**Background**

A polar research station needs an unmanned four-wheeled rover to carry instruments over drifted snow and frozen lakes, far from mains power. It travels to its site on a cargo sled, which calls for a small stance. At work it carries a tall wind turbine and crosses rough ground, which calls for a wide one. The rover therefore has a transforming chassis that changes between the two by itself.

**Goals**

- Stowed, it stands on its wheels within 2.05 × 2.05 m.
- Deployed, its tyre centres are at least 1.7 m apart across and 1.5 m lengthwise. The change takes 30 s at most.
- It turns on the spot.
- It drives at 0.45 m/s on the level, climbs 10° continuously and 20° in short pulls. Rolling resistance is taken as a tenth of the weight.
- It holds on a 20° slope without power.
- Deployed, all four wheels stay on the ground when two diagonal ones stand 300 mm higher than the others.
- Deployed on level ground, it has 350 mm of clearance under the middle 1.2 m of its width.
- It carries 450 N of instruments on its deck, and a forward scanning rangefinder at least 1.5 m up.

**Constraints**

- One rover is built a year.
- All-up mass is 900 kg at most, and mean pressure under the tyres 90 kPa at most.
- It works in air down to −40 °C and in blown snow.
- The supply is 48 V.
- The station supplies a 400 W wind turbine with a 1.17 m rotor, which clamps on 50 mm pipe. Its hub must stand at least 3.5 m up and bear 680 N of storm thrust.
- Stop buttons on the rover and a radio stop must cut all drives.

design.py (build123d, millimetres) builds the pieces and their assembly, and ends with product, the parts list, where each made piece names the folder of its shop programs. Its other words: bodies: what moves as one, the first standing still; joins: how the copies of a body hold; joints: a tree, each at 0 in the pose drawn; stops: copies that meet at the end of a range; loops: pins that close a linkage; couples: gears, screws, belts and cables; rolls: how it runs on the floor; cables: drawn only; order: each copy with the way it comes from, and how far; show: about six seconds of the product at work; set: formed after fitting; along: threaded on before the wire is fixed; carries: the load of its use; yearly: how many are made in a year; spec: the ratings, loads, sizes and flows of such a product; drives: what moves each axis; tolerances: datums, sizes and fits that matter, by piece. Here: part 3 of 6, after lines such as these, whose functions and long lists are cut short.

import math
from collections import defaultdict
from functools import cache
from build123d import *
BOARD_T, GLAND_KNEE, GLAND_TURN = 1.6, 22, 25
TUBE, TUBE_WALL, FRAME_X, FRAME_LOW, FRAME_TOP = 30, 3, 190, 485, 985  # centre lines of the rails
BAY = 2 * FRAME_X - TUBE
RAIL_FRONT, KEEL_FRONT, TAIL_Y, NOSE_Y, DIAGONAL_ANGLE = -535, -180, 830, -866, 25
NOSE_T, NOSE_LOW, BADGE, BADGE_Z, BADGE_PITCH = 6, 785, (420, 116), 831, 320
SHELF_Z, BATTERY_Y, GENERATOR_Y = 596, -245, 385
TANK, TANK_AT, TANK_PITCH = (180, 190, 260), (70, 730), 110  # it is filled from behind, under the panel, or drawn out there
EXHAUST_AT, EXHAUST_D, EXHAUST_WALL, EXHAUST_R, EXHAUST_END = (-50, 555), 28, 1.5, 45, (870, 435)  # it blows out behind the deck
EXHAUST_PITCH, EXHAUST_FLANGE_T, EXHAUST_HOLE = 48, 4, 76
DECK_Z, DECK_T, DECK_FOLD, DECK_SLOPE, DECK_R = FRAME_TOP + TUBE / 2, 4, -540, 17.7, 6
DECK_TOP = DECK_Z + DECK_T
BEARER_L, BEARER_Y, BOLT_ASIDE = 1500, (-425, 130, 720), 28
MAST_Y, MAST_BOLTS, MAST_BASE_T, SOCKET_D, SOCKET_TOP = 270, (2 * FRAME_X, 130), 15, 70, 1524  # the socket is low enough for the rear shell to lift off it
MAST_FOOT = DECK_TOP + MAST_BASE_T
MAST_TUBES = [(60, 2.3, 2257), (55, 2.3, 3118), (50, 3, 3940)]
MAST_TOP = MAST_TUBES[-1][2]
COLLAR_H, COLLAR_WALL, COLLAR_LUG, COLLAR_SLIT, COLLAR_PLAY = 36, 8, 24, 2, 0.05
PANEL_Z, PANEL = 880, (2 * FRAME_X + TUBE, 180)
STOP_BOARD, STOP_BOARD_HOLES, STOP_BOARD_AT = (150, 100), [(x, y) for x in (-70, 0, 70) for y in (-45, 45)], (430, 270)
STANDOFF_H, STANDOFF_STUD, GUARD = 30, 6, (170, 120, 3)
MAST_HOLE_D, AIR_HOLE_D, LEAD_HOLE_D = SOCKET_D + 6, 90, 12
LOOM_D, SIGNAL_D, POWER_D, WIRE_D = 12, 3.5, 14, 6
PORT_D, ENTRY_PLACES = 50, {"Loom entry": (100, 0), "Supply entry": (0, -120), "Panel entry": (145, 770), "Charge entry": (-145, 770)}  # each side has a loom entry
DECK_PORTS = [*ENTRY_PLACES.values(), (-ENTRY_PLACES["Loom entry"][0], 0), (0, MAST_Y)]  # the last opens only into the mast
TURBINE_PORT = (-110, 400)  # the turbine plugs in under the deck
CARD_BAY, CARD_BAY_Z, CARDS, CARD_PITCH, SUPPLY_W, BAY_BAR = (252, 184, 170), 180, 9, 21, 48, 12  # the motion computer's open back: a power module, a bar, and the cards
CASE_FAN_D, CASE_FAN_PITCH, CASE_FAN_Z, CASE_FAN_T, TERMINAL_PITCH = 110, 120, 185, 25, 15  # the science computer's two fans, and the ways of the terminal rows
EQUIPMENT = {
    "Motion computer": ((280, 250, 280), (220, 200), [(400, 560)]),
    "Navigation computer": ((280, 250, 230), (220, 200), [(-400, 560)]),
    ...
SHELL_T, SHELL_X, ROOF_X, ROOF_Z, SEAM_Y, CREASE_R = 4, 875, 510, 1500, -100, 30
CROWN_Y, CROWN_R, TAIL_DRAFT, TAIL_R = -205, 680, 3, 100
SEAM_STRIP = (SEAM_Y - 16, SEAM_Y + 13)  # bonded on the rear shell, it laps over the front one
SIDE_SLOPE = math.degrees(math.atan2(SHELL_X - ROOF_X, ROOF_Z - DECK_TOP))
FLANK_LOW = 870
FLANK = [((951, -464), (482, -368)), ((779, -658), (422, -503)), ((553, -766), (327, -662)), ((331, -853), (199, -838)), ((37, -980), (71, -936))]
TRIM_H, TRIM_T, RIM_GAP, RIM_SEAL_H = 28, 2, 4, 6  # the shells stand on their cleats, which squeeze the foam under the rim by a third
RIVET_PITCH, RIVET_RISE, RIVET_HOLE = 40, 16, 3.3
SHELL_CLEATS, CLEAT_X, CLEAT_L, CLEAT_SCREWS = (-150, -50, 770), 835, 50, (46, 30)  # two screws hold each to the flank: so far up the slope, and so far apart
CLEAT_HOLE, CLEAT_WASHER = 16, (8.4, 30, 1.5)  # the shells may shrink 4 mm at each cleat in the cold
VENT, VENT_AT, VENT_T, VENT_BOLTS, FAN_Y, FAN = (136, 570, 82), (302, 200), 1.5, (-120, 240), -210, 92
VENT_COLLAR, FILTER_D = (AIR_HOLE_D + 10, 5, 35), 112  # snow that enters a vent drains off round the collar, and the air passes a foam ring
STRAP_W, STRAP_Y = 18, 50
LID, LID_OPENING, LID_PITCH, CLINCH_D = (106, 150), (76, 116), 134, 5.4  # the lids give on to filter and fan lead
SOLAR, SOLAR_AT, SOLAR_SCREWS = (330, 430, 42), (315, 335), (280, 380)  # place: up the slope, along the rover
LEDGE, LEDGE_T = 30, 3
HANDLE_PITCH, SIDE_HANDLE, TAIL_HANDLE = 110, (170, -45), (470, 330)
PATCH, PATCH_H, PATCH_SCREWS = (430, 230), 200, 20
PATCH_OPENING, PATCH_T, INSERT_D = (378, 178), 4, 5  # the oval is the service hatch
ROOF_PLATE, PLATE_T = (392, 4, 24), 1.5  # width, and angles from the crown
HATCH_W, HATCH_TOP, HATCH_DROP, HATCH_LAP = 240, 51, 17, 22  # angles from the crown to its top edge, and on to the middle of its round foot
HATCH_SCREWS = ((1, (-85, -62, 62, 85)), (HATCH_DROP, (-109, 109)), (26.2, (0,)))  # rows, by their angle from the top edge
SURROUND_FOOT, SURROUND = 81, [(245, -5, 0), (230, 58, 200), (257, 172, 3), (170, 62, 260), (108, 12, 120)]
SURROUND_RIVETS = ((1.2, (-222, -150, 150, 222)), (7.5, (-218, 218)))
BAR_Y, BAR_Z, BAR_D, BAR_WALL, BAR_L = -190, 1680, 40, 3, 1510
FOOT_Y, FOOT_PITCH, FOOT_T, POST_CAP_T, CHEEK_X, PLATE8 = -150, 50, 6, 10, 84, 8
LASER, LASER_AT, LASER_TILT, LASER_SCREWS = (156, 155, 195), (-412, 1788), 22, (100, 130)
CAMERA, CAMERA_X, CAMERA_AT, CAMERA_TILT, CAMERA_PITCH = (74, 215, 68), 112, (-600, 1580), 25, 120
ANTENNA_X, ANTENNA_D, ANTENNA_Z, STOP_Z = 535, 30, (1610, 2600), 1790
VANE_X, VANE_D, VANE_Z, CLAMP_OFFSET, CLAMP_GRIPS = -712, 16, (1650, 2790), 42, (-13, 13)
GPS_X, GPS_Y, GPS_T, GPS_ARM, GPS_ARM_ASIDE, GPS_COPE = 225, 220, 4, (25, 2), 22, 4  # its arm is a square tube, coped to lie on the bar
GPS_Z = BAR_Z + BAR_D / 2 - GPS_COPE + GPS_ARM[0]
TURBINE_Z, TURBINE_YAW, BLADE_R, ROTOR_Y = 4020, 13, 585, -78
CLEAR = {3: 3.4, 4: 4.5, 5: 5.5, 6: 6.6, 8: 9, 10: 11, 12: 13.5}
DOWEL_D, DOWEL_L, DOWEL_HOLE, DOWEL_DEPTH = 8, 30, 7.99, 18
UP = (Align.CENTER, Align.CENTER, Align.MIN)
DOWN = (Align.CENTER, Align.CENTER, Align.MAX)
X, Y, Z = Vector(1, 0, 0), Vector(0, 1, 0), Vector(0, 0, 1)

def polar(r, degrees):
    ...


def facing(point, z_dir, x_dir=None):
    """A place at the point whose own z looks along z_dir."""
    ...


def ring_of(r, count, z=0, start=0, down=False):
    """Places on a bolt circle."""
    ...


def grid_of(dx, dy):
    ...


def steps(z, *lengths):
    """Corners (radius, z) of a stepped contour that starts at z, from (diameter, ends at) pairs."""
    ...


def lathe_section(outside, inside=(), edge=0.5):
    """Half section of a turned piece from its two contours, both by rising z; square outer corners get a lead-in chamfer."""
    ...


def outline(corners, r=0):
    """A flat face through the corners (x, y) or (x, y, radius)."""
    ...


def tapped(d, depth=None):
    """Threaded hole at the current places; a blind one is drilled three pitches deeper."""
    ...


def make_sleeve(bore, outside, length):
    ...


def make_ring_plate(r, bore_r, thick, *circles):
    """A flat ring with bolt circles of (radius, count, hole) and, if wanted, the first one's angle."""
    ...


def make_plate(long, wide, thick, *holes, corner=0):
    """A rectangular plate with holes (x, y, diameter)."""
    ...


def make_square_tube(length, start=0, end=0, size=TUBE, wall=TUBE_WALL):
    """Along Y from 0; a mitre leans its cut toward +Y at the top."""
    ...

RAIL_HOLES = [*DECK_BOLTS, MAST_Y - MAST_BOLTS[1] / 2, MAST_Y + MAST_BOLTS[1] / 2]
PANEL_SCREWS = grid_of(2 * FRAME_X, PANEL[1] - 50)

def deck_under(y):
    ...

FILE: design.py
@cache
def make_nose_badge():
    with BuildPart() as badge:
        with BuildSketch():
            Ellipse(BADGE[0] / 2, BADGE[1] / 2)
        extrude(amount=PLATE8)
        with BuildSketch(Plane.XY.offset(PLATE8)):
            Ellipse(BADGE[0] / 2 - 12, BADGE[1] / 2 - 8)
            Rectangle(BADGE[0], 12, mode=Mode.SUBTRACT)
            fillet(vertices(), 5.5)
        extrude(amount=-3, mode=Mode.SUBTRACT)
        with GridLocations(BADGE_PITCH, 0, 2, 1):
            Hole(CLEAR[6] / 2)
    return badge.part


BATTERY, BATTERY_SCREWS, GENERATOR, GENERATOR_SCREWS, TRAY_T = (320, 290, 210), (260, 160), (280, 450, 335), (220, 340), 3


def make_battery_shelf():
    return make_plate(BAY - 20, 310, TRAY_T, *[(x, y, CLEAR[8]) for x, y in grid_of(*BATTERY_SCREWS)], corner=8)


TRAY_Z, TRAY_ENDS = FRAME_LOW + TUBE / 2, (GENERATOR_Y - 245, TAIL_Y)
TRAY_Y = sum(TRAY_ENDS) / 2


def make_generator_tray():
    holes = [(x, GENERATOR_Y + y, CLEAR[8]) for x, y in grid_of(*GENERATOR_SCREWS)] + [(TANK_AT[0] + x, TANK_AT[1], CLEAR[8]) for x, _ in grid_of(TANK_PITCH, 0)] + [(*EXHAUST_AT, EXHAUST_HOLE)]
    return make_plate(BAY - 20, TRAY_ENDS[1] - TRAY_ENDS[0], TRAY_T, *[(x, y - TRAY_Y, d) for x, y, d in holes], corner=8)


@cache
def make_fuel_tank():
    long, wide, high = TANK
    shoulder = 70
    with BuildPart() as tank:
        extrude(Plane.YZ * outline([(-wide / 2, 0), (wide / 2, 0), (wide / 2, high - shoulder), (wide / 2 - shoulder, high), (-wide / 2, high)]), amount=long / 2, both=True)
        fillet(tank.edges(), 12)
        with Locations(facing((0, (wide - shoulder) / 2, high - shoulder / 2), Y + Z)):
            Cylinder(28, 22, align=UP)  # filler cap
        with Locations(grid_of(TANK_PITCH, 0)):
            Cylinder(4, 20, align=UP, mode=Mode.SUBTRACT)
    return tank.part


EXHAUST_DROP, EXHAUST_RUN = TRAY_Z + TRAY_T - EXHAUST_END[1], EXHAUST_END[0] - EXHAUST_AT[1]


@cache
def make_exhaust_pipe():
    with BuildPart() as pipe:
        with BuildLine(Plane.YZ):
            FilletPolyline((0, 0), (0, -EXHAUST_DROP), (EXHAUST_RUN, -EXHAUST_DROP), radius=EXHAUST_R)
        with BuildSketch():
            Circle(EXHAUST_D / 2)
            Circle(EXHAUST_D / 2 - EXHAUST_WALL, mode=Mode.SUBTRACT)
        sweep()
    return pipe.part


@cache
def make_exhaust_flange():
    with BuildPart() as flange:
        with BuildSketch():
            SlotCenterToCenter(EXHAUST_PITCH - 20, 38)
            Circle(EXHAUST_D / 2 + 0.1, mode=Mode.SUBTRACT)
            with Locations(grid_of(EXHAUST_PITCH, 0)):
                Circle(CLEAR[6] / 2, mode=Mode.SUBTRACT)
        extrude(amount=EXHAUST_FLANGE_T)
    return flange.part


PANEL_STOP, PANEL_RESET, PANEL_SWITCH, PANEL_BRAKE = (138, -30), (68, -25), (0, -18), (142, 35)
PANEL_SOCKETS, PANEL_TOGGLES = [(-155, 57 - 35 * k) for k in range(4)], [(-50 - 30 * k, y) for y in (20, -33) for k in range(3)]
DEVICE_DEPTH = {22: 45, 12: 25}  # behind the panel's face, by the size of the thread


def make_control_panel():
    holes = [(*at, 22.3) for at in (PANEL_STOP, PANEL_RESET, PANEL_SWITCH, PANEL_BRAKE)] + [(*at, 12.2) for at in PANEL_SOCKETS + PANEL_TOGGLES]
    return make_plate(*PANEL, TRAY_T, *[(x, z, CLEAR[6]) for x, z in PANEL_SCREWS], *holes, corner=6)


@cache
def make_panel_device(head, high, bar=False):
    """Button, main switch or socket for a 22.3 hole."""
    with BuildPart() as device:
        revolve(lathe_section(steps(-DEVICE_DEPTH[22], (21, -14), (22, 0), (29.5, 8), (head - 14, high - 16), (head, high)), edge=2), Axis.Z)
        if bar:
            with Locations((0, 0, high)):
                Box(10, head, 14, align=UP)
    return device.part


@cache
def make_data_socket():
    with BuildPart() as socket:  # drawn with its cap on
        revolve(lathe_section(steps(-DEVICE_DEPTH[12], (11, -10), (12, 0), (20, 3), (15, 6), (18, 16))), Axis.Z)
    return socket.part


@cache
def make_toggle_switch():
    with BuildPart() as switch:
        with Locations((0, 0, -TRAY_T)):
            Box(16, 28, DEVICE_DEPTH[12] - TRAY_T, align=DOWN)
            Cylinder(6, 11, align=UP)
        with Locations(Pos(0, 0, 6) * Rot(-10, 0, 0)):
            Cone(2, 2.6, 18, align=UP)
    return switch.part


@cache
def make_panel_nut(d, flats, high):
    with BuildPart() as nut:
        with BuildSketch():
            RegularPolygon(flats / 2, 6, major_radius=False)
            Circle(d / 2, mode=Mode.SUBTRACT)
        extrude(amount=high)
    return nut.part


def sockets_and_feet(size, screws, thread=5):
    """A strip of keyed sockets on a box's front, and its tapped holes below."""
    long, wide, high = size
    with Locations(facing((0, -wide / 2, high / 2), -Y)):
        Box(0.6 * long, min(0.4 * high, 30), 6, align=UP)
    with Locations(grid_of(*screws)):
        Cylinder(thread / 2, 14, align=UP, mode=Mode.SUBTRACT)


@cache
def make_equipment(size, screws, thread=5):
    """A bought box with cooling ribs, tapped from below."""
    long, wide, high = size
    with BuildPart() as box:
        with BuildSketch():
            RectangleRounded(long, wide, 5)
        extrude(amount=high)
        with Locations((0, 0, high)), GridLocations(20, 0, int(long / 20) - 1, 1):
            Box(8, wide - 30, 4, align=DOWN, mode=Mode.SUBTRACT)
        sockets_and_feet(size, screws, thread)
    return box.part


def back_of(piece, z):
    """On a box's rear face; X runs to the right of one who stands behind the rover."""
    return facing((0, EQUIPMENT[piece][0][1] / 2, z), Y, -X)


SUPPLY_X = (SUPPLY_W - CARD_BAY[0]) / 2


@cache
def make_card_cage():
    with BuildPart() as cage:
        add(make_equipment(*EQUIPMENT["Motion computer"][:2]))
        with Locations(back_of("Motion computer", CARD_BAY_Z)):
            Box(*CARD_BAY, align=DOWN, mode=Mode.SUBTRACT)
            with Locations((SUPPLY_X + (SUPPLY_W + BAY_BAR) / 2, 0)):
                Box(BAY_BAR, CARD_BAY[1], BAY_BAR, align=DOWN)
    return cage.part


@cache
def make_cage_cards():
    """Backplane, power module and cards; the face of the cage is at z = 0."""
    wide, high, deep = CARD_BAY
    with BuildPart() as cards:
        with Locations((0, 0, -deep)):
            Box(wide, high, 3, align=UP)
            with Locations((SUPPLY_X, 0)):
                Box(SUPPLY_W - 2, high - 2, deep - 2, align=UP)
        with Locations(((wide - CARDS * CARD_PITCH) / 2 - 1, 0, -4)), GridLocations(CARD_PITCH, 0, CARDS, 1):
            Box(BOARD_T, high - 24, deep - 4, align=DOWN)
            Box(CARD_PITCH - 2, high - 2, 2.5, align=DOWN)
            Box(9, 44, 6, align=UP)  # socket
            with GridLocations(0, high - 22, 1, 2):
                Box(14, 7, 14, align=UP)  # handles
    return cards.part

def case_fans():
    return [back_of("Science computer", CASE_FAN_Z) * Pos(at) for at in grid_of(CASE_FAN_PITCH, 0)]


@cache
def make_fan_case():
    with BuildPart() as case:
        add(make_equipment(*EQUIPMENT["Science computer"][:2]))
        with Locations(case_fans()):
            Cylinder(CASE_FAN_D / 2, CASE_FAN_T, align=DOWN, mode=Mode.SUBTRACT)
    return case.part


@cache
def make_case_fan():
    r = CASE_FAN_D / 2
    with BuildPart() as fan:  # rotor and guard are drawn as one
        revolve(lathe_section(steps(-CASE_FAN_T, (CASE_FAN_D, 0), (CASE_FAN_D + 6, 3)), steps(-CASE_FAN_T, (0, 2 - CASE_FAN_T), (CASE_FAN_D - 6, 3))), Axis.Z)
        with Locations((0, 0, 3)):
            Cylinder(18, CASE_FAN_T + 2, align=DOWN)
        with Locations((0, 0, 1)), PolarLocations(r / 2 + 7, 7):
            Box(r - 17, 3, 2, align=UP)
        with Locations((0, 0, -10)), PolarLocations(r / 2 + 5, 7, 25):
            Box(r - 22, 18, 1.5, rotation=(35, 0, 0))
    return fan.part


@cache
def make_terminal_row(size, screws):
    """Plug-in terminals, side by side on a foot rail."""
    long, wide, high = size
    half, ways = [(wide / 2, 0), (wide / 2, 0.7 * high), (wide / 4, high)], round(long / TERMINAL_PITCH)
    with BuildPart() as row:
        extrude(Plane.YZ * outline(half + [(-y, z) for y, z in half[::-1]]), amount=long / 2, both=True)
        with Locations((0, 0, high)), GridLocations(TERMINAL_PITCH, 0, ways - 1, 1):
            Box(2, wide, high - 18, align=DOWN, mode=Mode.SUBTRACT)
        with Locations(facing((0, wide / 2, high / 2), Y)), GridLocations(TERMINAL_PITCH, 0, ways, 1):
            Box(8, 14, 6, align=DOWN, mode=Mode.SUBTRACT)
        sockets_and_feet(size, screws)
    return row.part


EXHAUST_PORT = (EXHAUST_AT[0], EXHAUST_AT[1] - GENERATOR_Y)


@cache
def make_generator():
    long, wide, high = GENERATOR
    with BuildPart() as generator:
        with BuildSketch(Plane.YZ):
            add(outline([(-wide / 2, 0, 15), (wide / 2, 0, 15), (wide / 2, high, 80), (-wide / 2, high, 80)]))
        extrude(amount=long / 2, both=True)
        chamfer(generator.faces().filter_by(Axis.X).edges(), 12)
        with BuildSketch(Plane.YZ):
            with Locations((0, high - 45)):
                SlotOverall(220, 40)
        extrude(amount=long, both=True, mode=Mode.SUBTRACT)
        with Locations([facing((s * long / 2, 0, 140), X * s) for s in (1, -1)]), GridLocations(0, 20, 1, 8):
            Box(180, 8, 10, mode=Mode.SUBTRACT)
        with Locations(EXHAUST_PORT):
            Cylinder(EXHAUST_D / 2 - EXHAUST_WALL, 40, align=UP, mode=Mode.SUBTRACT)
            with Locations(grid_of(EXHAUST_PITCH, 0)):
                Cylinder(3, 16, align=UP, mode=Mode.SUBTRACT)
        with Locations(grid_of(*GENERATOR_SCREWS)):
            Cylinder(4, 16, align=UP, mode=Mode.SUBTRACT)
    return generator.part


def make_stop_board():
    return make_plate(*STOP_BOARD, BOARD_T, *[(x, y, 3.2) for x, y in STOP_BOARD_HOLES], corner=3)


def make_board_guard():
    return make_plate(*GUARD, *[(x, y, CLEAR[3]) for x, y in STOP_BOARD_HOLES], corner=6)


@cache
def make_standoff():
    with BuildPart() as standoff:
        with BuildSketch():
            RegularPolygon(2.75, 6, major_radius=False)
        extrude(amount=STANDOFF_H)
        Cylinder(1.5, STANDOFF_STUD, align=DOWN)
        with Locations((0, 0, STANDOFF_H)):
            Cylinder(1.5, 7, align=DOWN, mode=Mode.SUBTRACT)
    return standoff.part


# ================================================================ deck
DECK_BEND = math.radians(DECK_SLOPE) * (DECK_R + 0.43 * DECK_T)
DECK_FLAT = DECK_FOLD + DECK_R * math.tan(math.radians(DECK_SLOPE / 2))  # where the bend begins
DECK_NOSE = [(826, 0), (712, 118), (520, 240), (258, 368)]  # half width and distance down the slope


def box_feet(piece):
    _, screws, spots = EQUIPMENT[piece]
    return [(x + dx, y + dy) for x, y in spots for dx, dy in grid_of(*screws)]


def deck_holes():
    holes = [(s * FRAME_X, y, CLEAR[8]) for s in (1, -1) for y in RAIL_HOLES] + [(x, y, PORT_D) for x, y in DECK_PORTS]
    holes += [(s * CLEAT_X, y, CLEAT_HOLE) for s in (1, -1) for y in SHELL_CLEATS] + [(*TURBINE_PORT, 22.3)]
    holes += [(STOP_BOARD_AT[0] + x, STOP_BOARD_AT[1] + y, 3) for x, y in STOP_BOARD_HOLES]
    return holes + [(x, y, CLEAR[5]) for piece in EQUIPMENT for x, y in box_feet(piece)]


def deck_faces():
    """The level part in place, and the nose with its own origin at the end of the bend."""
    half = [(SHELL_X + 6, TAIL_Y + 6, 25), (SHELL_X + 6, -430, 300), (DECK_NOSE[0][0], DECK_FLAT)]
    level = outline(half + [(-c[0], *c[1:]) for c in half[::-1]])
    half = [(x, -run, 200 * (0 < k)) for k, (x, run) in enumerate(DECK_NOSE)]
    return level, outline(half + [(-c[0], *c[1:]) for c in half[::-1]])


@cache
def make_deck():
    level, nose = deck_faces()
    hinge = Axis((0, DECK_FLAT, -DECK_R), X)
    with BuildPart() as deck:
        extrude(level, amount=DECK_T)
        revolve(Face.make_rect(2 * DECK_NOSE[0][0], DECK_T, Plane((0, DECK_FLAT, DECK_T / 2), X, -Y)), hinge, DECK_SLOPE)
        extrude((Pos(0, DECK_FLAT) * nose).rotate(hinge, DECK_SLOPE), amount=DECK_T)
        for d in {h[2] for h in deck_holes()}:
            with Locations([h[:2] for h in deck_holes() if h[2] == d]):
                Hole(d / 2)
    return deck.part


def make_deck_bearer():
    return make_square_tube(BEARER_L)


def make_roof_post():
    return make_square_tube(ROOF_Z - SHELL_T - POST_CAP_T - DECK_TOP)


POST_CAP, MAST_BASE, ROOF_POSTS = (80, 66), (2 * FRAME_X + TUBE, 200), [(s * FRAME_X, FOOT_Y - 18) for s in (1, -1)]


def make_roof_post_cap():
    return make_plate(*POST_CAP, POST_CAP_T, *[(s * FOOT_PITCH / 2, 18, 8) for s in (1, -1)], corner=6)


def make_mast_base():
    return make_plate(*MAST_BASE, MAST_BASE_T, (0, 0, 40), *[(x, y, CLEAR[8]) for x, y in grid_of(*MAST_BOLTS)], corner=12)


@cache
def make_mast_gusset():
    with BuildPart() as gusset:
        extrude(outline([(0, 10), (10, 0), (130, 0), (130, 15), (15, 300), (0, 300)]), amount=NOSE_T)
    return gusset.part


def make_round_tube(d, wall, length):
    return make_sleeve(d - 2 * wall, d, length)


MAST_STEPS = [(SOCKET_D, SOCKET_TOP)] + [(d, top) for d, _, top in MAST_TUBES[:-1]]  # a collar sits on each of these tube ends


def make_mast_socket():
    return make_round_tube(SOCKET_D, 4.7, SOCKET_TOP - MAST_FOOT)


def make_mast_tube(k):
    d, wall, top = MAST_TUBES[k]
    return make_round_tube(d, wall, top - MAST_FOOT)


def collar_screws(k):
    return [facing((MAST_STEPS[k][0] / 2 + COLLAR_LUG - 8, COLLAR_LUG / 2, s * COLLAR_H / 4), Y) for s in (1, -1)]


@cache
def make_mast_collar(k):
    """Slit, with a screw for each half: the lower grips the outer tube, the upper the inner one."""
    d, inner = MAST_STEPS[k][0], MAST_TUBES[k][0]
    with BuildPart() as collar:
        with BuildSketch():
            Circle(d / 2 + COLLAR_WALL)
            add(outline([(0, -COLLAR_LUG / 2), (d / 2 + COLLAR_LUG, -COLLAR_LUG / 2, 3), (d / 2 + COLLAR_LUG, COLLAR_LUG / 2, 3), (0, COLLAR_LUG / 2)]))
            fillet(vertices().filter_by(lambda v: abs(abs(v.Y) - COLLAR_LUG / 2) < 0.01 and v.X < d / 2 + COLLAR_WALL), 5.5)
        extrude(amount=COLLAR_H / 2, both=True)
        Hole((inner + COLLAR_PLAY) / 2)
        Cylinder((d + COLLAR_PLAY) / 2, COLLAR_H, align=DOWN, mode=Mode.SUBTRACT)
        Box(d, COLLAR_SLIT, COLLAR_H, align=(Align.MIN, Align.CENTER, Align.CENTER), mode=Mode.SUBTRACT)
        with Locations(collar_screws(k)):
            Cylinder(CLEAR[6] / 2, COLLAR_LUG / 2, align=DOWN, mode=Mode.SUBTRACT)
            tapped(6)
    return collar.part


@cache
def flank_skin():
    run = math.tan(math.radians(SIDE_SLOPE))
    rulings = [((ROOF_X + (ROOF_Z - FLANK_LOW) * run, CROWN_Y), (ROOF_X, CROWN_Y)), *FLANK]
    curves = [Edge.make_spline([Vector(*r[k], z) for r in rulings], [-Y, Vector(-1, -0.45)], parameters=list(range(len(rulings)))) for k, z in enumerate((FLANK_LOW, ROOF_Z))]
    return Face.make_surface_from_curves(*curves)


def flank(wall):
    """Room between the flanks of the front shell, wall inside its outer face."""
    skin, spots = flank_skin(), [k / 20 for k in range(21)]
    sections = []
    for k, z in enumerate((FLANK_LOW, ROOF_Z)):
        points = []
        for u in spots:
            ends = [skin.position_at(u, v) for v in (0, 1)]
            normal = skin.normal_at(u, 0.25 + 0.5 * k)
            inward = normal * (-1 if normal.Z > 0 else 1) * wall
            along = ends[1] - ends[0]
            points.append(ends[0] + inward + along * ((z + 20 * k - FLANK_LOW - inward.Z) / along.Z))
        side = Edge.make_spline(points, [-Y, points[-1] - points[-2]], parameters=spots)
        back = Vector(points[0].X, SEAM_Y + 60, points[0].Z)
        flip = lambda p: Vector(-p.X, p.Y, p.Z)
        sections.append(Wire([Edge.make_line(back, points[0]), side, Edge.make_line(points[-1], flip(points[-1])), side.mirror(Plane.YZ), Edge.make_line(flip(points[0]), flip(back)), Edge.make_line(flip(back), back)]))
    return Solid.make_loft(sections, ruled=True)


@cache
def front_hull(wall):
    r, centre = CROWN_R - wall, ROOF_Z - CROWN_R
    with BuildPart() as hull:
        with BuildSketch(Plane.YZ):
            with Locations((CROWN_Y, centre)):
                Circle(r)
                Rectangle(300, r, align=(Align.MIN, Align.MIN))
        extrude(amount=1100, both=True)
        add(flank(wall), mode=Mode.INTERSECT)
        crease = hull.edges().filter_by(lambda e: e.bounding_box().size.Y > 20 and e.bounding_box().max.Z > DECK_TOP and abs(e.center().X) > 100)
        fillet(crease.filter_by(lambda e: (e @ 0.5).Z > ROOF_Z - wall - 0.1 or abs(math.hypot((e @ 0.5).Y - CROWN_Y, (e @ 0.5).Z - centre) - r) < 0.1), CREASE_R - wall)
    return hull.part


@cache
def rear_hull(wall):
    run = math.tan(math.radians(SIDE_SLOPE))
    half = [(SHELL_X - (z - DECK_TOP) * run - wall * math.hypot(1, run), z) for z in (DECK_TOP - 30, ROOF_Z - wall)]
    with BuildPart() as hull:
        extrude(Plane.XZ.offset(60 - SEAM_Y) * outline(half + [(-x, z) for x, z in half[::-1]]), amount=1100, dir=Y)
        split(bisect_by=Plane(on_tail(0, 0)).offset(-wall), keep=Keep.BOTTOM)
        fillet(hull.edges().filter_by(Axis.X).group_by(Axis.Z)[-1].sort_by(Axis.Y)[-1], TAIL_R - wall)
        fillet(hull.edges().filter_by(lambda e: e.center().Y > SEAM_Y and e.center().Z > DECK_TOP and abs(e.center().X) > 100), CREASE_R - wall)
    return hull.part


def above_deck(rise, front, back):
    """All that lies rise above the deck between two planes across the rover."""
    lift = DECK_T / math.cos(math.radians(DECK_SLOPE))
    fold = DECK_FOLD - DECK_T * math.tan(math.radians(DECK_SLOPE / 2))
    floor = [(front, deck_under(front) + lift + rise), (fold, DECK_TOP + rise)] if front < fold else [(front, DECK_TOP + rise)]
    return Solid.extrude(Plane.YZ.offset(-1100) * outline(floor + [(back, DECK_TOP + rise), (back, 1600), (front, 1600)]), X * 2200)


def on_flank(side, up, y):
    """A place on a flat flank, up the slope from the deck; its X runs up the slope."""
    slope = Vector(-side * math.sin(math.radians(SIDE_SLOPE)), 0, math.cos(math.radians(SIDE_SLOPE)))
    return facing(Vector(side * SHELL_X, y, DECK_TOP) + slope * up, Vector(side * slope.Z, 0, abs(slope.X)), slope)


def on_tail(x, up):
    slope = Z.rotate(Axis.X, TAIL_DRAFT)
    return facing(Vector(x, TAIL_Y, DECK_TOP) + slope * up, Y.rotate(Axis.X, TAIL_DRAFT), slope)


def patch_screws():
    return [((PATCH[1] / 2 - 14) * math.sin(a), (PATCH[0] / 2 - 14) * math.cos(a)) for a in (2 * math.pi * k / PATCH_SCREWS for k in range(PATCH_SCREWS))]


def handle_places():
    return [on_flank(s, *SIDE_HANDLE) for s in (1, -1)] + [on_tail(s * TAIL_HANDLE[0], TAIL_HANDLE[1]) for s in (1, -1)]


def roof_screws():
    return [(s * FRAME_X + d * FOOT_PITCH / 2, FOOT_Y, ROOF_Z) for s in (1, -1) for d in (1, -1)]


def cleat_bolts(ys):
    """On the flanks, over the cleats at these places."""
    up, pitch = CLEAT_SCREWS
    return [[on_flank(side, up, y + aside) for y in ys for _, aside in grid_of(0, pitch)] for side in (1, -1)]


ROOF_PORT = (0, FOOT_Y)
CROWN_AXIS, CROWN_SEAT = Pos(0, CROWN_Y, ROOF_Z - CROWN_R), CROWN_R + 0.05
HATCH_AT, SURROUND_AT = CROWN_AXIS * Rot(HATCH_TOP, 0, 0), CROWN_AXIS * Rot(SURROUND_FOOT, 0, 0) * Rot(0, 0, 180)
HATCH_FOOT = Rot(HATCH_DROP, 0, 0) * Pos(0, 0, CROWN_R)


def crown_rows(rows, r=CROWN_R, frame=Location()):
    """Rows of places about the crown's axis."""
    return [[frame * Rot(angle, 0, 0) * Pos(x, 0, r) for x in row] for angle, row in rows]


def crown_spots(*rows):
    return [at for row in crown_rows(*rows) for at in row]


def hatch_face(inset=0):
    """Seen square to the middle of its round foot; the hatch's own top edge is where its band begins."""
    half = HATCH_W / 2 - inset
    top = CROWN_R * math.sin(math.radians(HATCH_DROP)) + (-inset if inset else 5)
    return outline([(half, top, 12 if inset else 0), (-half, top, 12 if inset else 0), (-half, 0), (half, 0)]) + Face(Wire.make_circle(half))


def hatch_opening():
    extrude(HATCH_AT * HATCH_FOOT * hatch_face(HATCH_LAP), amount=70, both=True, mode=Mode.SUBTRACT)


@cache
def rivet_places():
    """On the front shell's outer face, a fixed height over the deck: along each flank, and across the crown."""
    def at_height(path):
        low, high = 0, 1
        for _ in range(20):
            t = (low + high) / 2
            low, high = (t, high) if path(t).Z < deck_under(path(t).Y) + DECK_T + RIVET_RISE else (low, t)
        return t

    skin, crown = flank_skin(), lambda t: CROWN_AXIS * Rot(90 - 90 * t, 0, 0) * Pos(0, 0, CROWN_R)
    front = crown(at_height(lambda t: crown(t).position))
    rim = Edge.make_spline([skin.position_at(k / 40, at_height(lambda v: skin.position_at(k / 40, v))) for k in range(41)])
    points = [p for k in range(int(rim.length / RIVET_PITCH)) if (p := rim @ ((k + 0.1) * RIVET_PITCH / rim.length)).Y > front.position.Y + CREASE_R / 2]
    normals = [n if n.Z > 0 else -n for n in map(skin.normal_at, points)]
    flanks = [facing((s * p.X, p.Y, p.Z), (s * n.X, n.Y, n.Z), Vector(s * n.X, n.Y, n.Z).cross(Z)) for s in (1, -1) for p, n in zip(points, normals)]
    count = int(points[-1].X / RIVET_PITCH) - 1
    row = [front_hull(0).find_intersection_points(Axis((front * Pos(k * RIVET_PITCH, 0, 50)).position, -own_z(front)))[0] for k in range(-count, count + 1)]
    return flanks + [facing(p, n, n.cross(Z)) for p, n in row]


LOOM_WAYS = [(angle, LOOM_D, 7.5, 11) for angle in (210, 330, 90)] + [(angle, SIGNAL_D, 13, 14) for angle in (150, 30, 270)]  # angle, cable, and its radius in the pivot and in the entry
ENTRY_HOLES = {
    "Cable entry": [(*polar(13, angle), 5) for angle in (90, 135, 315, 225, 45, 0, 270, 180)],
    "Loom entry": [(*polar(r, 90 - angle), d) for angle, d, _, r in LOOM_WAYS],
    "Supply entry": [(-9, 7, POWER_D), (9, 7, POWER_D), (-11, -10, 8), (11, -10, 8), (0, -14, 5)],
    "Panel entry": [(*polar(15, 45 - 45 * k), 5) for k in range(8)] + [(0, 0, 5)],
    "Charge entry": [(-8, 8, 10), (8, 8, 10), (8, -8, 8), (-8, -8, 8)],
}


@cache
def make_cable_entry(name):
    with BuildPart() as entry:  # drawn as fitted: its rubber is squeezed into the hole, and so onto the cables
        revolve(lathe_section(steps(-SHELL_T - 4, (PORT_D + 4, -SHELL_T), (PORT_D + 0.08, 0), (PORT_D + 10, 5))), Axis.Z)
        for x, y, d in ENTRY_HOLES[name]:
            with Locations((x, y)):
                Hole(d / 2)
    return entry.part


@cache
def make_front_shell():
    with BuildPart() as shell:
        add(front_hull(0))
        add(front_hull(SHELL_T), mode=Mode.SUBTRACT)
        add(above_deck(RIM_GAP, -950, SEAM_Y - 1), mode=Mode.INTERSECT)
        with Locations(roof_screws()):
            Hole(CLEAR[8] / 2, 10)
        with Locations((*ROOF_PORT, ROOF_Z)):
            Hole(PORT_D / 2, 10)
        hatch_opening()
        with Locations(crown_spots(HATCH_SCREWS, CROWN_R, HATCH_AT)):
            Hole(INSERT_D / 2, 10)
        with Locations(rivet_places(), crown_spots(SURROUND_RIVETS, CROWN_R, SURROUND_AT)):
            Hole(RIVET_HOLE / 2, 10)
        with Locations(*cleat_bolts(SHELL_CLEATS[:1])):
            Hole(CLEAR[5] / 2, 10)
    return shell.part


def patch_opening():
    with BuildSketch(Plane(on_tail(0, PATCH_H).position, X, Y), mode=Mode.PRIVATE) as opening:
        Ellipse(PATCH_OPENING[0] / 2, PATCH_OPENING[1] / 2)
    extrude(opening.sketch, amount=40, both=True, mode=Mode.SUBTRACT)


@cache
def make_rear_shell():
    with BuildPart() as shell:
        add(rear_hull(0))
        add(rear_hull(SHELL_T), mode=Mode.SUBTRACT)
        add(above_deck(RIM_GAP, SEAM_Y + 1, 900), mode=Mode.INTERSECT)
        with Locations((0, MAST_Y, ROOF_Z)):
            Hole(MAST_HOLE_D / 2, 10)
        for side in (1, -1):
            with Locations((side * VENT_AT[0], VENT_AT[1], ROOF_Z)):
                with Locations([(0, y) for y in VENT_BOLTS]):
                    Hole(CLEAR[6] / 2, 10)
                Hole(AIR_HOLE_D / 2, 10)
            with Locations(on_flank(side, *SOLAR_AT)):
                with Locations(grid_of(*SOLAR_SCREWS)):
                    Hole(CLEAR[6] / 2, 10)
                Hole(LEAD_HOLE_D / 2, 10)
        with Locations(handle_places()), GridLocations(HANDLE_PITCH, 0, 2, 1):
            Hole(CLEAR[6] / 2, 10)
        with Locations(on_tail(0, PATCH_H)), Locations(patch_screws()):
            Hole(INSERT_D / 2, 10)
        with Locations(*cleat_bolts(SHELL_CLEATS[1:])):
            Hole(CLEAR[5] / 2, 10)
        patch_opening()
    return shell.part


@cache
def make_edge_trim(front):
    hull, span = (front_hull, (-950, SEAM_STRIP[0] - 1)) if front else (rear_hull, (SEAM_STRIP[1] + 1, 900))
    with BuildPart() as trim:
        add(hull(-TRIM_T))
        add(hull(0), mode=Mode.SUBTRACT)
        add(above_deck(RIM_GAP, *span), mode=Mode.INTERSECT)
        add(above_deck(TRIM_H, *span), mode=Mode.SUBTRACT)
        if front:
            with Locations(rivet_places()):
                Hole(RIVET_HOLE / 2, 10)
    return trim.part


HALVES = {True: (front_hull, (-950, SEAM_Y)), False: (rear_hull, (SEAM_Y, 900))}


@cache
def make_rim_seal(front):
    hull, span = HALVES[front]
    with BuildPart() as seal:  # drawn at its free height, in the middle of the gap
        add(hull(-TRIM_T))
        add(hull(SHELL_T), mode=Mode.SUBTRACT)
        add(above_deck((RIM_GAP - RIM_SEAL_H) / 2, *span), mode=Mode.INTERSECT)
        add(above_deck((RIM_GAP + RIM_SEAL_H) / 2, *span), mode=Mode.SUBTRACT)
    return seal.part


@cache
def make_insert():
    with BuildPart() as insert:
        Cylinder(INSERT_D / 2, SHELL_T, align=DOWN)
        Hole(2)
    return insert.part


SHUTTER_H = VENT_COLLAR[2] - 5


@cache
def make_shutter():
    r = AIR_HOLE_D / 2 - 0.05
    with BuildPart() as shutter:  # its two flaps are drawn open, and the fan's lead passes through its bridge
        Cylinder(r, SHUTTER_H, align=UP)
        Hole(r - 3)
        Box(10, 2 * r - 2, 4, align=UP)
        with BuildSketch(Plane.YZ.offset(-5), Plane.YZ.offset(4)), Locations((0, 3)):
            Circle(r - 6)
            Rectangle(2 * r, r, align=(Align.CENTER, Align.MIN), mode=Mode.INTERSECT)
        extrude(amount=1)
        Hole(SIGNAL_D / 2)
    return shutter.part


@cache
def make_seam_strip():
    with BuildPart() as strip:
        add(rear_hull(-TRIM_T))
        add(rear_hull(0), mode=Mode.SUBTRACT)
        add(above_deck(RIM_GAP, *SEAM_STRIP), mode=Mode.INTERSECT)
    return strip.part


def cleat_corners():
    run = math.tan(math.radians(SIDE_SLOPE))
    toe = SHELL_X - (SHELL_T + 0.05) * math.hypot(1, run) - CLEAT_X
    return [(-20, 0), (toe - 3 * run, 0), (toe - 3 * run, 3), (toe - 45 * run, 45), (-20, 45)]


def cleat_threads():
    """In the cleat's slanted face."""
    return [Pos(-CLEAT_X, 0, -DECK_TOP) * at * Pos(0, 0, -SHELL_T - 0.05) for at in cleat_bolts([0])[0]]


@cache
def make_shell_cleat():
    with BuildPart() as cleat:
        extrude(Plane.XZ * outline(cleat_corners()), amount=CLEAT_L / 2, both=True)
        with Locations(facing((0, 0, 0), -Z)):
            tapped(8, 20)
        with Locations(cleat_threads()):
            tapped(5, 10)
    return cleat.part


@cache
def make_wing_screw():
    with BuildPart() as screw:
        revolve(lathe_section(steps(-20, (8, 0), (18, 14))), Axis.Z)
        extrude(Plane.XZ * outline([(-8, 6), (8, 6), (26, 14, 4), (22, 26, 4), (0, 14), (-22, 26, 4), (-26, 14, 4)]), amount=2.5, both=True)
    return screw.part


def crown_band(wide, arc, thick, r=CROWN_SEAT):
    """Rolled to the crown of the front shell, from the top toward -Y; origin on the crown's axis."""
    revolve(Plane.XZ * outline([(-wide / 2, r), (wide / 2, r), (wide / 2, r + thick), (-wide / 2, r + thick)]), Axis.X, arc)


@cache
def make_roof_plate():
    wide, start, end = ROOF_PLATE
    with BuildPart() as plate:
        crown_band(wide, end - start, PLATE_T)
    return plate.part


@cache
def make_hatch():
    with BuildPart() as hatch:
        crown_band(HATCH_W + 10, 2 * HATCH_DROP, PLATE_T)
        extrude(HATCH_FOOT * hatch_face(), amount=70, both=True, mode=Mode.INTERSECT)
        with Locations(crown_spots(HATCH_SCREWS, CROWN_SEAT)):
            Hole(CLEAR[4] / 2, 5)
    return hatch.part


def surround_face():
    """Seen square to its foot, which is where its band begins."""
    half = [(x, -rise, r) for x, rise, r in SURROUND]
    return outline(half + [(-x, y, r) for x, y, r in half[::-1]])


@cache
def make_nose_surround():
    with BuildPart() as surround:
        crown_band(2 * SURROUND[2][0], 20, TRIM_T)
        extrude(Pos(0, 0, CROWN_R) * surround_face(), amount=70, both=True, mode=Mode.INTERSECT)
        with Locations(crown_spots(SURROUND_RIVETS, CROWN_SEAT)):
            Hole(RIVET_HOLE / 2, 5)
    return surround.part


VENT_R, VENT_LIDS = 1.5, (STRAP_Y - 85, STRAP_Y + 85)
LID_SCREWS = [(0, lid + y) for lid in VENT_LIDS for _, y in grid_of(0, LID_PITCH)]


@cache
def make_roof_vent():
    wide, long, high = VENT
    reach = VENT_R + VENT_T
    with BuildPart() as vent:
        for plane, across, along in ((Plane.XZ, wide, long), (Plane.YZ, long, wide)):
            a, b = across / 2, across / 2 - VENT_T
            section = outline([(-a, 0), (-a, high, reach), (a, high, reach), (a, 0), (b, 0), (b, high - VENT_T, VENT_R), (-b, high - VENT_T, VENT_R), (-b, 0)])
            extrude(plane * section, amount=along / 2 - reach - 1, both=True)
        with BuildSketch(Plane.XY.offset(high)):
            with Locations([(0, y) for y in VENT_BOLTS]):
                Circle(CLEAR[6] / 2)
            with Locations([(0, y) for y in VENT_LIDS]):
                RectangleRounded(*LID_OPENING, 8)
            with Locations(LID_SCREWS):
                Circle(CLINCH_D / 2)
            with Locations((0, FAN_Y)):
                with GridLocations(FAN - 9.5, FAN - 9.5, 2, 2):
                    Circle(CLEAR[4] / 2)
                for k in range(-3, 4):
                    with Locations((0, 11 * k)):
                        SlotOverall(2 * math.sqrt(44 ** 2 - (11 * k) ** 2), 7)
        extrude(amount=-VENT_T, mode=Mode.SUBTRACT)
    return vent.part


@cache
def make_vent_strap():
    a, high, r = VENT[0] / 2, VENT[2], VENT_R + VENT_T
    b = a + PLATE_T
    with BuildPart() as strap:
        extrude(Plane.XZ * outline([(-b, 0), (-b, high + PLATE_T, r + PLATE_T), (b, high + PLATE_T, r + PLATE_T), (b, 0), (a, 0), (a, high, r), (-a, high, r), (-a, 0)]), amount=STRAP_W / 2, both=True)
    return strap.part


def make_vent_lid():
    return make_plate(*LID, PLATE_T, *[(x, y, CLEAR[4]) for x, y in grid_of(0, LID_PITCH)], corner=5)


@cache
def make_clinch_nut():
    with BuildPart() as nut:
        revolve(lathe_section(steps(-2, (7.9, 0), (CLINCH_D, 1.4)), steps(-2, (4, 1.4)), 0.2), Axis.Z)
    return nut.part


@cache
def make_fan():
    with BuildPart() as fan:
        with BuildSketch():
            RectangleRounded(FAN, FAN, 5)
            Circle(FAN / 2 - 2, mode=Mode.SUBTRACT)
            Circle(17)
            with PolarLocations(30, 7):
                Rectangle(30, 6)
            with GridLocations(FAN - 9.5, FAN - 9.5, 2, 2):
                Circle(2, mode=Mode.SUBTRACT)
        extrude(amount=-25)
    return fan.part


@cache
def make_solar_panel():
    long, wide, high = SOLAR
    with BuildPart() as panel:
        with BuildSketch():
            RectangleRounded(long, wide, 6)
        extrude(amount=high)
        with Locations((0, 0, high)):
            Box(long - 24, wide - 24, 2, align=DOWN, mode=Mode.SUBTRACT)
        with Locations(grid_of(*SOLAR_SCREWS)):
            Cylinder(3, 14, align=UP, mode=Mode.SUBTRACT)
    return panel.part


@cache
def make_panel_ledge():
    with BuildPart() as ledge:
        extrude(outline([(0, 0), (LEDGE, 0), (LEDGE, LEDGE_T), (LEDGE_T, LEDGE_T), (LEDGE_T, LEDGE), (0, LEDGE)]), amount=SOLAR[1] / 2, both=True)
    return ledge.part


@cache
def make_handle():
    a = HANDLE_PITCH / 2
    with BuildPart() as handle:
        with BuildLine(Plane.XZ):
            FilletPolyline((-a, 0), (-a, 38), (a, 38), (a, 0), radius=15)
        with BuildSketch(), Locations((-a, 0)):
            Circle(5)
        sweep()
        with Locations((-a, 0), (a, 0)):
            Cylinder(3, 14, align=UP, mode=Mode.SUBTRACT)
    return handle.part


@cache
def make_oval_patch():
    with BuildPart() as patch:
        with BuildSketch():
            Ellipse(PATCH[1] / 2, PATCH[0] / 2)
            with Locations(patch_screws()):
                Circle(CLEAR[4] / 2, mode=Mode.SUBTRACT)
        extrude(amount=PATCH_T)
    return patch.part


# ================================================================ sensor frame; its plates lie in their own XY, X along the rover and Y up
def make_sensor_bar():
    return make_round_tube(BAR_D, BAR_WALL, BAR_L)


@cache
def make_bar_plug():
    rib, root = BAR_D - 2 * BAR_WALL + 0.1, BAR_D - 2 * BAR_WALL - 2
    with BuildPart() as plug:
        revolve(lathe_section(steps(-12, (rib, -10), (root, -8), (rib, -6), (root, -4), (rib, -2), (root, 0), (BAR_D, 3)), steps(-12, (root - 4, 0), (0, 3))), Axis.Z)
    return plug.part


def make_bar_foot():
    return make_plate(80, 90, FOOT_T, *[(s * FOOT_PITCH / 2, 28, CLEAR[8]) for s in (1, -1)], corner=6)


@cache
def make_bar_gusset():
    foot = ROOF_Z + FOOT_T
    with BuildPart() as gusset:
        with BuildSketch():
            add(outline([(BAR_Y + 32, foot), (BAR_Y + 32, BAR_Z + 32, 28), (BAR_Y - 24, BAR_Z + 32, 28), (-375, foot - 12, 3), (-372, foot - 18), (-300, foot - 4), (-235, foot)]))
            add(outline([(BAR_Y + 8, foot + 16), (BAR_Y + 8, BAR_Z - 42), (BAR_Y - 40, BAR_Z - 42), (BAR_Y - 40, foot + 16)], 14), mode=Mode.SUBTRACT)
            with Locations((BAR_Y, BAR_Z)):
                Circle(BAR_D / 2 + 0.2, mode=Mode.SUBTRACT)
            with Locations((-282, foot + 40)):
                Circle(26, mode=Mode.SUBTRACT)
        extrude(amount=PLATE8)
    return gusset.part


LASER_SEAT = facing((0, *LASER_AT), (-Y).rotate(Axis.X, LASER_TILT), X)
CAMERA_SEAT = facing((0, *CAMERA_AT), Z.rotate(Axis.X, CAMERA_TILT), X)


@cache
def make_sensor_cheek():
    on = lambda seat, y, z: tuple((seat * Pos(0, y, z)).position)[1:]
    with BuildPart() as cheek:
        with BuildSketch():
            add(outline([(BAR_Y + 40, BAR_Z - 32, 28), (BAR_Y + 24, BAR_Z + 34, 28), (-385, 1856, 30), on(LASER_SEAT, 62, -NOSE_T), on(LASER_SEAT, -30, -NOSE_T), (-300, BAR_Z - 2, 12), (-480, 1668, 40),
                         on(CAMERA_SEAT, -60, 14), on(CAMERA_SEAT, -60, TRAY_T), on(CAMERA_SEAT, 125, TRAY_T)]))
            for y, z, r in ((BAR_Y, BAR_Z, BAR_D / 2 + 0.2), (-362, 1790, 24), (-318, 1750, 21), (-277, 1716, 17)):
                with Locations((y, z)):
                    Circle(r, mode=Mode.SUBTRACT)
        extrude(amount=PLATE8)
    return cheek.part


def make_laser_plate():
    return make_plate(2 * CHEEK_X + 20, LASER[2] - 10, NOSE_T, (0, 0, 70), *[(x, y, CLEAR[8]) for x, y in grid_of(*LASER_SCREWS)], corner=8)


def make_camera_plate():
    return make_plate(2 * CAMERA_X + CAMERA[0] + 10, CAMERA[1] + 25, TRAY_T, *[(x, y, CLEAR[6]) for x, y in grid_of(2 * CAMERA_X, CAMERA_PITCH)], corner=8)


LASER_WINDOW = (-80, 8)


@cache
def make_laser_scanner():
    """Its back lies on z = 0, Y is up."""
    wide, deep, high = LASER
    with BuildPart() as laser:
        with BuildSketch(Plane.XZ.offset(-high / 2)):
            add(outline([(-wide / 2, 0, 5), (wide / 2, 0, 5), (wide / 2, deep - 55, 10), (wide / 2 - 38, deep, 10), (38 - wide / 2, deep, 10), (-wide / 2, deep - 55, 10)]))
        extrude(amount=high)
        chamfer(laser.faces().filter_by(Axis.Y).edges(), 3)
        extrude(Plane.YZ * outline([(LASER_WINDOW[0], 42), (LASER_WINDOW[1], 42), (LASER_WINDOW[1], 200), (LASER_WINDOW[0], 200)]), amount=wide, both=True, mode=Mode.SUBTRACT)
        with Locations([facing((x, high / 2, 30), Y) for x in (-35, 35)]):
            Box(45, 32, 18, align=UP)  # plug housings
        with Locations(facing((0, 62, deep), Z)):
            Box(52, 22, 2, align=DOWN, mode=Mode.SUBTRACT)  # lamps
        with Locations(grid_of(*LASER_SCREWS)):
            Cylinder(4, 14, align=UP, mode=Mode.SUBTRACT)
    return laser.part


@cache
def make_laser_window():
    with BuildPart() as window:
        with Locations(facing((0, LASER_WINDOW[0], 68), Y)):
            Cone(54, 72, LASER_WINDOW[1] - LASER_WINDOW[0], align=UP)
        split(bisect_by=Plane.XY.offset(42))
    return window.part


@cache
def make_camera():
    wide, long, high = CAMERA
    with BuildPart() as camera:
        with BuildSketch(Plane.XZ), Locations((0, -high / 2)):
            RectangleRounded(wide, high, 5)
        extrude(amount=long / 2, both=True)
        with Locations(facing((0, -long / 2, -high / 2), -Y)):
            Cylinder(25, 8, align=DOWN, mode=Mode.SUBTRACT)
        with Locations(grid_of(0, CAMERA_PITCH)):
            Cylinder(3, 12, align=DOWN, mode=Mode.SUBTRACT)
    return camera.part


@cache
def make_bar_clamp(stem):
    """Slides on the bar, which runs along X, and holds an upright stem behind it."""
    with BuildPart() as clamp:
        with Locations((0, 18)):
            Box(50, 100, 60)
        with Locations(facing((0, 0, 0), X)):
            Hole(BAR_D / 2 + 0.15)
        with Locations((0, CLAMP_OFFSET)):
            Hole(stem / 2 + 0.1)
        with Locations([facing((x, -32, 0), -Y) for x in CLAMP_GRIPS], facing((0, 68, 0), Y)):
            Cylinder(4, 24, align=DOWN, mode=Mode.SUBTRACT)
    return clamp.part


GPS_ARM_FROM, GPS_ARM_L = BAR_Y - 30, GPS_Y - BAR_Y + 110
GPS_SADDLE = (0, BAR_Y - GPS_ARM_FROM, BAR_Z - GPS_Z + GPS_ARM[0] / 2)  # the bar's axis, from the arm's front end


@cache
def make_gps_arm():
    with BuildPart() as arm:
        add(make_square_tube(GPS_ARM_L, 0, 0, *GPS_ARM))
        with Locations(facing(GPS_SADDLE, X)):
            Cylinder(BAR_D / 2, BAR_D, mode=Mode.SUBTRACT)
    return arm.part


def make_ground_plane():
    return make_ring_plate(125, 4, GPS_T, (45, 2, CLEAR[5]))


@cache
def make_gps_antenna():
    with BuildPart() as dome:
        with BuildSketch(Plane.XZ):
            with BuildLine():
                Polyline((0, 62), (0, 0), (72, 0), (72, 14))
                Spline((72, 14), (48, 46), (0, 62), tangents=[(-0.3, 1), (-1, 0)])
            make_face()
        revolve(axis=Axis.Z)
        with PolarLocations(45, 2):
            Cylinder(2.5, 12, align=UP, mode=Mode.SUBTRACT)
    return dome.part


@cache
def make_antenna_base():
    with BuildPart() as base:
        revolve(lathe_section(steps(ANTENNA_Z[0], (ANTENNA_D, STOP_Z + 25))), Axis.Z)
    return base.part


@cache
def make_antenna_rod():
    with BuildPart() as rod:
        revolve(lathe_section(steps(STOP_Z + 25, (24, ANTENNA_Z[1] - 25), (27, ANTENNA_Z[1])), edge=1), Axis.Z)
    return rod.part


@cache
def make_stop_station():
    with BuildPart() as station:
        with BuildSketch(), Locations((0, -4)):
            RectangleRounded(46, 92, 10)
        extrude(amount=22, both=True)
        Hole(ANTENNA_D / 2)
    return station.part


@cache
def make_stop_mushroom():
    with BuildPart() as mushroom:
        revolve(lathe_section([(14, 0), (14, 16), (23, 18), (23, 27), (14, 35)]), Axis.Z)
    return mushroom.part


def make_anemometer_mast():
    return make_round_tube(VANE_D, 2, VANE_Z[1] - VANE_Z[0])


@cache
def make_anemometer():
    with BuildPart() as body:
        revolve(lathe_section([(12, -30), (26, 25), (26, 32), (5, 32), (5, 40)], [(VANE_D / 2 + 0.1, -30), (VANE_D / 2 + 0.1, 0), (0, 0), (0, 40)]), Axis.Z)
        with Locations(facing((0, 0, -10), X)):
            Cylinder(2, 30, align=UP, mode=Mode.SUBTRACT)
    return body.part


@cache
def make_anemometer_cups():
    with BuildPart() as cup:
        Sphere(27)
        Sphere(25, mode=Mode.SUBTRACT)
        split(bisect_by=Plane.XZ)
        with Locations((-44, -4)):
            Box(38, 4, 8)
    with BuildPart() as cups:
        revolve(lathe_section([(24, 33), (24, 52), (12, 62)], [(5.1, 33), (5.1, 41), (0, 41), (0, 62)]), Axis.Z)
        with Locations(ring_of(80, 3, 48, 35)):
            add(cup.part)
    return cups.part


# ================================================================ wind turbine; origin on the mast at hub height, the wind blows along +Y
YAW_SCREWS = [MAST_TOP - TURBINE_Z - z for z in (22, 45, 68)]


@cache
def make_yaw_clamp():
    top = MAST_TOP - TURBINE_Z
    with BuildPart() as clamp:  # takes 50 mm pipe
        revolve(lathe_section(steps(top - 85, (70, top + 8), (36, top + 35)), [(MAST_TUBES[2][0] / 2, top - 85), (MAST_TUBES[2][0] / 2, top), (12, top), (12, top + 35)], 2), Axis.Z)
        with Locations([(0, 38, z) for z in YAW_SCREWS]):
            Box(26, 18, 14)
        with Locations((0, 38, top - 85)):
            Box(2, 30, 78, align=UP, mode=Mode.SUBTRACT)
        with Locations([facing((13, 40, z), X) for z in YAW_SCREWS]):
            Cylinder(CLEAR[5] / 2, 13, align=DOWN, mode=Mode.SUBTRACT)
            Hole(2.5)
    return clamp.part

@cache
def make_turbine_body():
    top = MAST_TOP - TURBINE_Z
    rows = [(ROTOR_Y + 20, 62, 62, 0), (-20, 64, 66, -3), (40, 56, 64, -6), (110, 38, 46, -8), (180, 20, 27, -6), (240, 13, 19, 0), (300, 10, 17, 6)]  # along, half width, half height, rise
    with BuildPart() as body:
        for y, a, b, z in rows:
            with BuildSketch(Plane.XZ.offset(-y)), Locations((0, z)):
                Ellipse(a, b)
        loft()
        with Locations((0, 0, top + 8.5)):
            Cone(36, 48, 45, align=UP)
            Cylinder(18.1, 27, align=UP, mode=Mode.SUBTRACT)
        fin = outline([(270, -6), (280, 20), (380, 26, 120), (450, 12, 25), (545, -205, 12), (440, -190, 30), (318, -14, 30)])
        extrude(Plane.YZ * fin, amount=5, both=True)
        extrude(Plane.YZ * outline([(345, -2), (432, -2), (408, -32), (400, -70)], 5), amount=6, both=True, mode=Mode.SUBTRACT)
        with Locations(facing((0, ROTOR_Y + 20, 0), -Y)):
            Cylinder(8, 18, align=UP)
    return body.part


@cache
def make_turbine_rotor():
    """Z points into the wind."""
    rows = [(45, 70, 9, 22), (105, 92, 9, 20), (190, 58, 7, 13), (340, 36, 5, 7), (BLADE_R, 20, 3, 3)]  # radius, chord, thickness, twist
    with BuildPart() as blade:
        for r, chord, thick, twist in rows:
            with BuildSketch(Plane.YZ.offset(r)), Locations(Rot(0, 0, twist)):
                with BuildLine():
                    ThreePointArc((-chord / 2, 0), (0, 0.75 * thick), (chord / 2, 0))
                    ThreePointArc((chord / 2, 0), (0, -0.25 * thick), (-chord / 2, 0))
                make_face()
        loft(ruled=True)
    with BuildPart() as rotor:
        revolve(lathe_section(steps(-19, (120, 18), (114.4, 20.5), (115.6, 22)) + [(57, 24)], edge=0.2), Axis.Z)
        with PolarLocations(0, 3, -90):
            add(blade.part)
        with Locations((0, 0, -19)):
            Cylinder(8.05, 18, align=UP, mode=Mode.SUBTRACT)
    return rotor.part


@cache
def make_nose_cone():
    with BuildPart() as cone:
        with BuildSketch(Plane.XZ):
            with BuildLine():
                Polyline((0, 72), (0, 70))
                Spline((0, 70), (40.5, 52.5), (57.9, 23), tangents=[(1, 0), (0.05, -1)])
                Polyline((57.9, 23), (57.9, 20.4), (57.3, 20.4), (57.9, 18), (60, 18))
                Spline((60, 18), (42, 54), (0, 72), tangents=[(-0.03, 1), (-1, 0)])
            make_face()
        revolve(axis=Axis.Z)
    return cone.part


# ================================================================ where the pieces stand, and the order in which they go together
HERE, FLIP = Location(), Rot(180, 0, 0)
ALONG_X = Rot(0, 0, -90)  # lays a tube across the rover
UPRIGHT = Rot(90, 0, 0)
places, bodies = defaultdict(list), defaultdict(list, body=[])
joins, joints, loops, couples, drives, stops, cables, tyres = [], [], [], [], [], [], [], []


def xyz(vector):
    return [round(c, 4) + 0.0 for c in Vector(vector)]


def own_z(at):
    return (at * Pos(Z)).position - at.position


def listed(item):
    return item if isinstance(item, list) else [item]


def join(kind, pieces, others):
    joins.extend([a, b, kind] for a in listed(pieces) for b in listed(others))


def cable(d, colour, *leads):
    cables.append({"d": d, "finish": f"{colour} rubber", "through": list(leads)})


class Group:
    """Pieces that are put together aside. It has a frame of its own, and its pieces move with its body unless they name another."""

    def __init__(self, name, at=HERE, body="body"):
        self.name, self.at, self.body, self.steps = name, at, body, []

    def point(self, *point):
        return xyz((self.at * Pos(Vector(*point))).position)

    def way(self, move):
        return xyz((self.at * Pos(move)).position - self.at.position)

    def copy(self, piece, at, body):
        places[piece].append(self.at * at)
        bodies[body or self.body].append(f"{piece}-{len(places[piece])}")
        return f"{piece}-{len(places[piece])}"

    def step(self, copies, moves, **more):
        way = {"from": self.way(moves[0].normalized()), "travel": round(moves[0].length)} if len(moves) == 1 else {"path": [self.way(m) for m in moves]} if moves else {}
        self.steps.append({"put": copies, **way, **more})

    def put(self, piece, at=HERE, *moves, body=None, **joined):
        """One step: the piece at a place or a list of places. The moves lead from there outward."""
        copies = [self.copy(piece, a, body) for a in listed(at)]
        self.step(copies, moves)
        for kind, others in joined.items():
            join(kind, copies, others)
        return copies if isinstance(at, list) else copies[0]

    def unit(self, parts, at, *moves):
        """The parts {piece: body} of one bought unit, in one step."""
        copies = [self.copy(piece, at, body) for piece, body in parts.items()]
        self.step(copies, moves)
        return copies

    def bearing(self, size, at, seat, *moves, inner=None):
        """A bearing whose outer ring is pressed into the seat; gives its inner ring."""
        outer, ring = self.unit({f"Bearing {size} outer ring": None, f"Bearing {size} inner ring": inner}, at, *moves)
        join("press", outer, seat)
        return ring

    def screws(self, d, length, spots, head="Cap", body=None, then=(), **more):
        """Screws that all point one way; then: further moves, once they are out of their holes."""
        copies = [self.copy(f"{head} screw M{d}x{length}", at, body) for at in listed(spots)]
        self.step(copies, [own_z(listed(spots)[0]) * (length + 10), *then], **more)
        return copies

    def bolts(self, d, length, spots, grip, head="Cap", body=None, then=(), sleeved=False):
        far, inward = [at * Pos(0, 0, -grip) for at in listed(spots)], own_z(listed(spots)[0])
        self.screws(d, length, spots, head, body)
        if sleeved:
            self.put(f"Crush sleeve M{d}", far, inward * -45, body=body)
        self.put(f"Nut M{d}", [at * FLIP for at in far], inward * (grip - length - 3), *then, body=body)

    def dowels(self, spots, grip, *plates):
        """Pins that are driven in from these places on a plate so thick, until half of each is in the next."""
        self.put("Dowel", [at * Pos(0, 0, -grip - DOWEL_L / 2) for at in spots], own_z(spots[0]) * (grip + DOWEL_L), press=list(plates))

    def add(self, group, *moves, **more):
        self.steps.append({"group": group.name, "steps": group.steps})
        self.step(["@" + group.name], moves, **more)

    def joint(self, name, on, at, axis, kind="hinge", **more):
        joints.append({"name": name, "type": kind, "on": on, "moves": name, "at": self.point(at), "axis": self.way(axis), **more})

    def lead(self, point, way, body=None):
        """A point on a cable's way."""
        return [body or self.body, self.point(point), self.way(Vector(way).normalized())]


def flat(spots, z=0, down=False):
    return [Pos(x, y, z) * (FLIP if down else HERE) for x, y in spots]


def seal_place(seal, z, way):
    """A ring on the floor of its groove."""
    return Pos(0, 0, z + way * (seal[3] - seal[1] / 2))


def key_place(key):
    return Pos(key[3], 0, key[4])


def within(frame, spots):
    return [frame * at for at in spots]
